Subject: Vented blanking panel for one rack unit

Hello,

We fit out network and audio cabinets. Customers often leave one height unit empty above or below equipment that runs warm. We need a vented 1U blanking panel to close that gap at the front and still let air through, in either direction. We expect to sell about 4,000 a year, in a few batches.

It must fit any 19-inch rack to EIA-310 / IEC 60297-3-100. That means 482.6 ±0.4 mm wide and at most 43.65 mm high, in a unit of 44.45 mm. Fixing points are 465.1 mm apart across and 31.75 mm apart in height, and the clear opening between the posts is 450 mm. Most of our racks take M6 screws, some 10-32 or 12-24; the screws come with the rack. Posts can sit up to 1.5 mm out of place sideways. Cables run close behind, so please keep it within 12 mm front to back.

At least a quarter of the front should be open, but nothing 5 mm thick or more may get through, so fingers and dropped M6 screws stay out.

One person holds it up while starting the screws, so keep it under 300 g. Fitters also press on it: 40 N from a thumb at the middle of the panel should leave no bend, and it should give less than 2 mm. It is handled without gloves, so no sharp edges. It must come out from the front with a screwdriver, with the rack running and the neighbours left in place.

It lives indoors and should be signal white, like our cabinets.

Our maker is a general metalwork firm with welding, machining, laser cutting, presses, folding, punching and its own paint shop. Mouldings, extrusions, castings, plating and fasteners come from regular suppliers.

Regards,
Purchasing, cabinet accessories

**Design reasoning**

**What the rack leaves me to decide**

The standard fixes the outline and the screw positions. What remains is how to make something 450 mm long between supports, about a third of it missing, that doesn't fold under a thumb. The load is 40 N at the middle; I size at 50 N to leave some margin. The limits pulling the other way are 300 g, 12 mm of depth and a quarter of the front open.

**Flat plate or folded edges**

The simplest panel is a flat plate. With the vents I have in mind, 27.2 mm of the 43.2 mm height is solid metal at mid-column. In 1.5 mm steel, with the ends held rigidly at the posts, the moment is 40 × 450 / 8 = 2,250 N·mm and the section modulus 27.2 × 1.5² / 6 = 10.2 mm³. That is about 220 MPa, above the 140 MPa minimum yield of soft sheet, and the middle moves about 12 mm.

A flat 3 mm aluminium plate is light and strong enough, but still gives 4.4 mm. It takes 4 mm plate to get just under 2 mm, and only if the ears are held rigidly, which screws in cage nuts don't do.

So I fold the long edges back into the rack. Each edge becomes an angle: a 7.6 mm strip of the face and a flange reaching 10.5 mm back from the front. One angle has a second moment of area of about 250 mm⁴. With 20 N on each and the ends free to turn at the screws, the deflection is 20 × 465³ / (48 × 210,000 × 250) = 0.8 mm, and the stress in the flange about 63 MPa. The two flanges mirror each other, so the panel has no wrong way up.

**Letting air in and keeping screws out**

A quarter of the front is about 5,200 mm². In 4 mm round holes that takes over 400 holes. Long slots 4 mm high do it with sixteen: four columns of four, each 100 × 4 mm, 6,400 mm² in all. The height stays under the 5 mm limit, and the powder narrows it further.

The rows sit at 8 mm pitch, which leaves 4 mm bars. The columns sit at 105 mm pitch, which leaves three upright webs 5 mm wide. The webs matter because a bar's strength falls with its length. Three columns in the same space would make the bars 135 mm long and a quarter weaker. I don't open the face much beyond 30%, because heavy punching bows the sheet.

**The middle web sets the gauge**

The thumb lands on the middle web. It is a beam 28 mm long between the edge strips, 5 mm wide, with a section modulus of 5 × 1.5² / 6 = 1.875 mm³. At 40 N it sees 75 MPa if its ends are fixed and 149 MPa if they are free to turn. The strips twist easily, so the ends are nearly free, but a thumb spreads its push over some 14 mm of the web; I estimate about 112 MPa, and about 140 MPa at 50 N. That needs a test.

The material is DC01 cold-rolled steel, which folds tightly and yields at 140 MPa at the least. In 1.2 mm sheet the same web would see 1.56 times the stress, about 175 MPa at 40 N. I could widen the webs to make up for it, but the bars would weaken by the same factor, and widening those costs air. In 2 mm sheet the panel would weigh about 330 g. So 1.5 mm it is, at 250 g bare.

**Meeting the posts**

The ears stay flat and level with the face, and their backs stop against the posts. The flanges are 440 mm long, so they pass through the 450 mm opening with about 5 mm to spare at each end. The screw holes are oblong, 10 × 6.6 mm. After 70 µm of powder an M6 screw can still move 1.9 mm each way sideways; a round 6.6 mm hole would allow about 0.2 mm. The smaller inch screws pass too.

Height needs the most care. The standard allows 43.65 mm, and both folding scatter and powder add to the panel. I draw it 43.2 mm bare. Allowing 0.2 mm for folding and a heavy 0.12 mm of powder on each side, it reaches 43.64 mm. The folds may close by up to a degree but must not open, since that would add height at the rear.

**Punching, folding and hanging**

At 4,000 a year in a few batches, a progressive die half a metre wide isn't justified. A laser would trace 3.3 m of slot edge on every panel. A turret punch cuts each slot with one rectangular tool in overlapping hits, so all the slots are alike and have square ends. The same set-up cuts the screw holes, reliefs and outline. I punch with the front face up, so the burr is at the back, and pass the blank through a brush machine while it is still flat. The ears' outer corners and the flanges' rear corners are rounded to 2 mm for bare hands.

The folds are air bends on a press brake, in a 10 mm V die, with an inside radius of 1.5 mm. A slot or hanging hole within 5 mm of the bend line would lie over the die's mouth and distort. The nearest slots start 4.6 mm from the fold's edge, about 6 mm from the bend line, so they are clear.

Where a fold meets an ear, the metal would tear without a relief. Each relief is 1.5 mm wide and 3.75 mm deep, which runs 0.75 mm past the start of the fold, and has a round end.

The panel is coated all over, so it must hang from something that doesn't show. I put a 2.5 mm hole near each end of both flanges. This settles the flange depth: 5 mm to clear the die's mouth, 2.5 mm of hole and 1.5 mm of metal beyond it make 9 mm from the bend line, and a 10.5 mm overall depth gives slightly more.

The finish is signal white polyester powder over degreased and phosphated steel, which suits a dry cabinet. Nothing is bought in, and nothing is joined.

**From sheet to rack**

Punch the sheet and shake out the blanks. Brush them, fold one flange, turn the blank round and fold the other. Hang, pretreat, coat and bake. Then gauge height, hole centres and flatness, and pack. At the rack, the fitter clips in the cage nuts, offers up the panel, starts four screws, centres it and tightens.

**Check against the brief**

- Width 482.6 ±0.4 mm: met, about 482.7 mm coated.
- Height 43.65 mm at most: met at 43.64 mm with both allowances used up. There is almost nothing spare, so every batch is gauged.
- Fixing points, and posts 1.5 mm out: met, with 1.9 mm of play each way for M6.
- Opening of 450 mm: met, flanges 440 mm.
- Depth under 12 mm: met, 10.6 mm coated.
- A quarter open, air either way: met, about 29% after coating, through plain slots.
- Nothing 5 mm thick passes: met; the slots are 4 mm high before coating.
- Under 300 g: met, about 255 g with powder.
- 40 N at the middle without a bend: to be tested on the softest sheet; I estimate 112 MPa in the web against a yield of at least 140 MPa.
- Give under 2 mm: met by calculation, about 0.8 mm for the folded edges and about 0.1 mm more for the web and the strips' twist.
- No sharp edges: brushed and coated; to be checked by hand on the first batch.
- Removal from the front: met. It draws straight out after four screws, and at least 0.8 mm stays between neighbouring panels.
- Signal white, for indoors: met.

Two weak spots remain. A single bar is much weaker than the web: with its ends fixed, 17 N at its middle already brings it to 140 MPa. A hard thumb between the webs can leave a mark, and a fitter can't be relied on to aim for the ears or the webs. The brief sets its 40 N at the middle, where a web stands; if the buyer wants the same between the webs, the slots must become shorter, with more webs between them. And the powder insulates the ears, so a site that wants the panel bonded must put a toothed washer under one screw head and test for continuity to the rack, as the cage nut may sit on paint.

design.py (build123d, millimetres) builds the pieces and their assembly, and ends with product, the parts list, where each made piece names the folder of its shop programs. Its other words: bodies: what moves as one, the first standing still; order: each copy with the way it comes from, and how far; stands: false if it is held, hung or bolted down; mounted: what a wall, door or bench holds; part_of: the larger machine; yearly: how many are made in a year; spec: the ratings, loads, sizes and flows of such a product; tools: tool points with their payload.

FILE: design.py
"""Vented 1U blanking panel for a 19-inch rack: one folded steel sheet, powder coated white."""
from build123d import *

# Rack interface: EIA-310 / IEC 60297-3-100, 1U
WIDTH = 482.6
HEIGHT = 43.2               # bare; 0.2 from folding and 0.12 of powder a side stay within the standard's 43.65
SCREW_PITCH_X = 465.1
SCREW_PITCH_Z = 31.75
SCREW_HOLE_L = 10
SCREW_HOLE_W = 6.6          # clearance for M6 rack screws
CORNER_RADIUS = 2           # ears and flanges

# Sheet and folds
THICKNESS = 1.5             # the narrow webs between the vents bear the fitter's push
BEND_RADIUS = THICKNESS     # inside
FOLD_RADIUS = BEND_RADIUS + THICKNESS
DEPTH = 10.5                # the lower flange mirrors the upper one
FLANGE_L = 440              # passes the 450 between the rack's posts
RELIEF_W = THICKNESS
RELIEF_DEPTH = FOLD_RADIUS + THICKNESS / 2      # runs on past the fold, or its end tears
RELIEF_PITCH = FLANGE_L + RELIEF_W

# Vents
VENT_L = 100
VENT_W = 4
VENT_COLUMNS = 4
VENT_ROWS = 4
VENT_PITCH_X = 105
VENT_PITCH_Z = 8

# Holes for the coating line's hooks
HOOK_D = 2.5
HOOK_PITCH = 430
HOOK_WEB = THICKNESS        # to the flange's edge, so that the hole lies outside the brake die's mouth
HOOK_Y = DEPTH - HOOK_WEB - HOOK_D / 2


def make_panel():
    """The origin is the middle of the front face; the flanges point to +y, into the rack."""
    with BuildPart() as panel:
        # Face and ears, cut back to where the folds begin
        with BuildSketch(Plane.XZ):
            RectangleRounded(WIDTH, HEIGHT, CORNER_RADIUS)
            with GridLocations(0, HEIGHT, 1, 2):
                Rectangle(FLANGE_L, 2 * FOLD_RADIUS, mode=Mode.SUBTRACT)
        extrude(amount=-THICKNESS)

        # Upper and lower flange
        with BuildSketch(Plane.YZ):
            with BuildLine():
                FilletPolyline((0, HEIGHT / 2 - RELIEF_DEPTH), (0, HEIGHT / 2), (DEPTH, HEIGHT / 2),
                               radius=FOLD_RADIUS)
                offset(amount=THICKNESS, side=Side.RIGHT)
            make_face()
        flange = extrude(amount=FLANGE_L / 2, both=True, mode=Mode.PRIVATE)
        add(flange)
        mirror(flange, about=Plane.XY)

        # The flanges' rear corners
        fillet(panel.edges().filter_by(Axis.Z).group_by(Axis.Y)[-1], CORNER_RADIUS)

        # Vents, screw holes and bend reliefs
        with BuildSketch(Plane.XZ):
            with GridLocations(VENT_PITCH_X, VENT_PITCH_Z, VENT_COLUMNS, VENT_ROWS):
                Rectangle(VENT_L, VENT_W)
            with GridLocations(SCREW_PITCH_X, SCREW_PITCH_Z, 2, 2):
                SlotOverall(SCREW_HOLE_L, SCREW_HOLE_W)
            with GridLocations(RELIEF_PITCH, HEIGHT, 2, 2):
                SlotOverall(2 * RELIEF_DEPTH, RELIEF_W, rotation=90)
        extrude(amount=-THICKNESS, mode=Mode.SUBTRACT)

        # Hook holes, through both flanges
        with Locations((-HOOK_PITCH / 2, HOOK_Y), (HOOK_PITCH / 2, HOOK_Y)):
            Hole(HOOK_D / 2)
    return panel.part


if __name__ == "__main__":
    panel = make_panel()
    assembly = Compound(children=[
        Location((0, 0, HEIGHT / 2)) * panel,  # Panel-1
    ])

product = {
    "name": "Vented 1U rack blanking panel",
    "yearly": 4000,
    # The paint is signal white polyester powder
    "pieces": {"Panel": {"folder": "panel", "material": "steel DC01", "finish": "#f4f4f4 paint"}},
    "bodies": {"frame": ["Panel-1"]},
    "order": [{"put": ["Panel-1"]}],
    "stands": False,
    # Only the ears are held, by the rack's own four screws and cage nuts; the span between is free
    "mounted": ["Panel-1"],
    "part_of": "19-inch rack",
    "spec": {
        "size": [WIDTH, DEPTH, HEIGHT],
        "grams": 250,
        "mates": [["Panel-1", "rack 19 1U"]],
        "swap": {"pull": [0, -1, 0], "grip": "Panel-1", "tools": True},
        "air": {"in": [0, -1, 0]},      # the rack's air passes either way
        "loads": [{"on": "Panel-1", "newtons": 50, "way": [0, 1, 0], "at": [0, 0, HEIGHT / 2]}],
    },
}
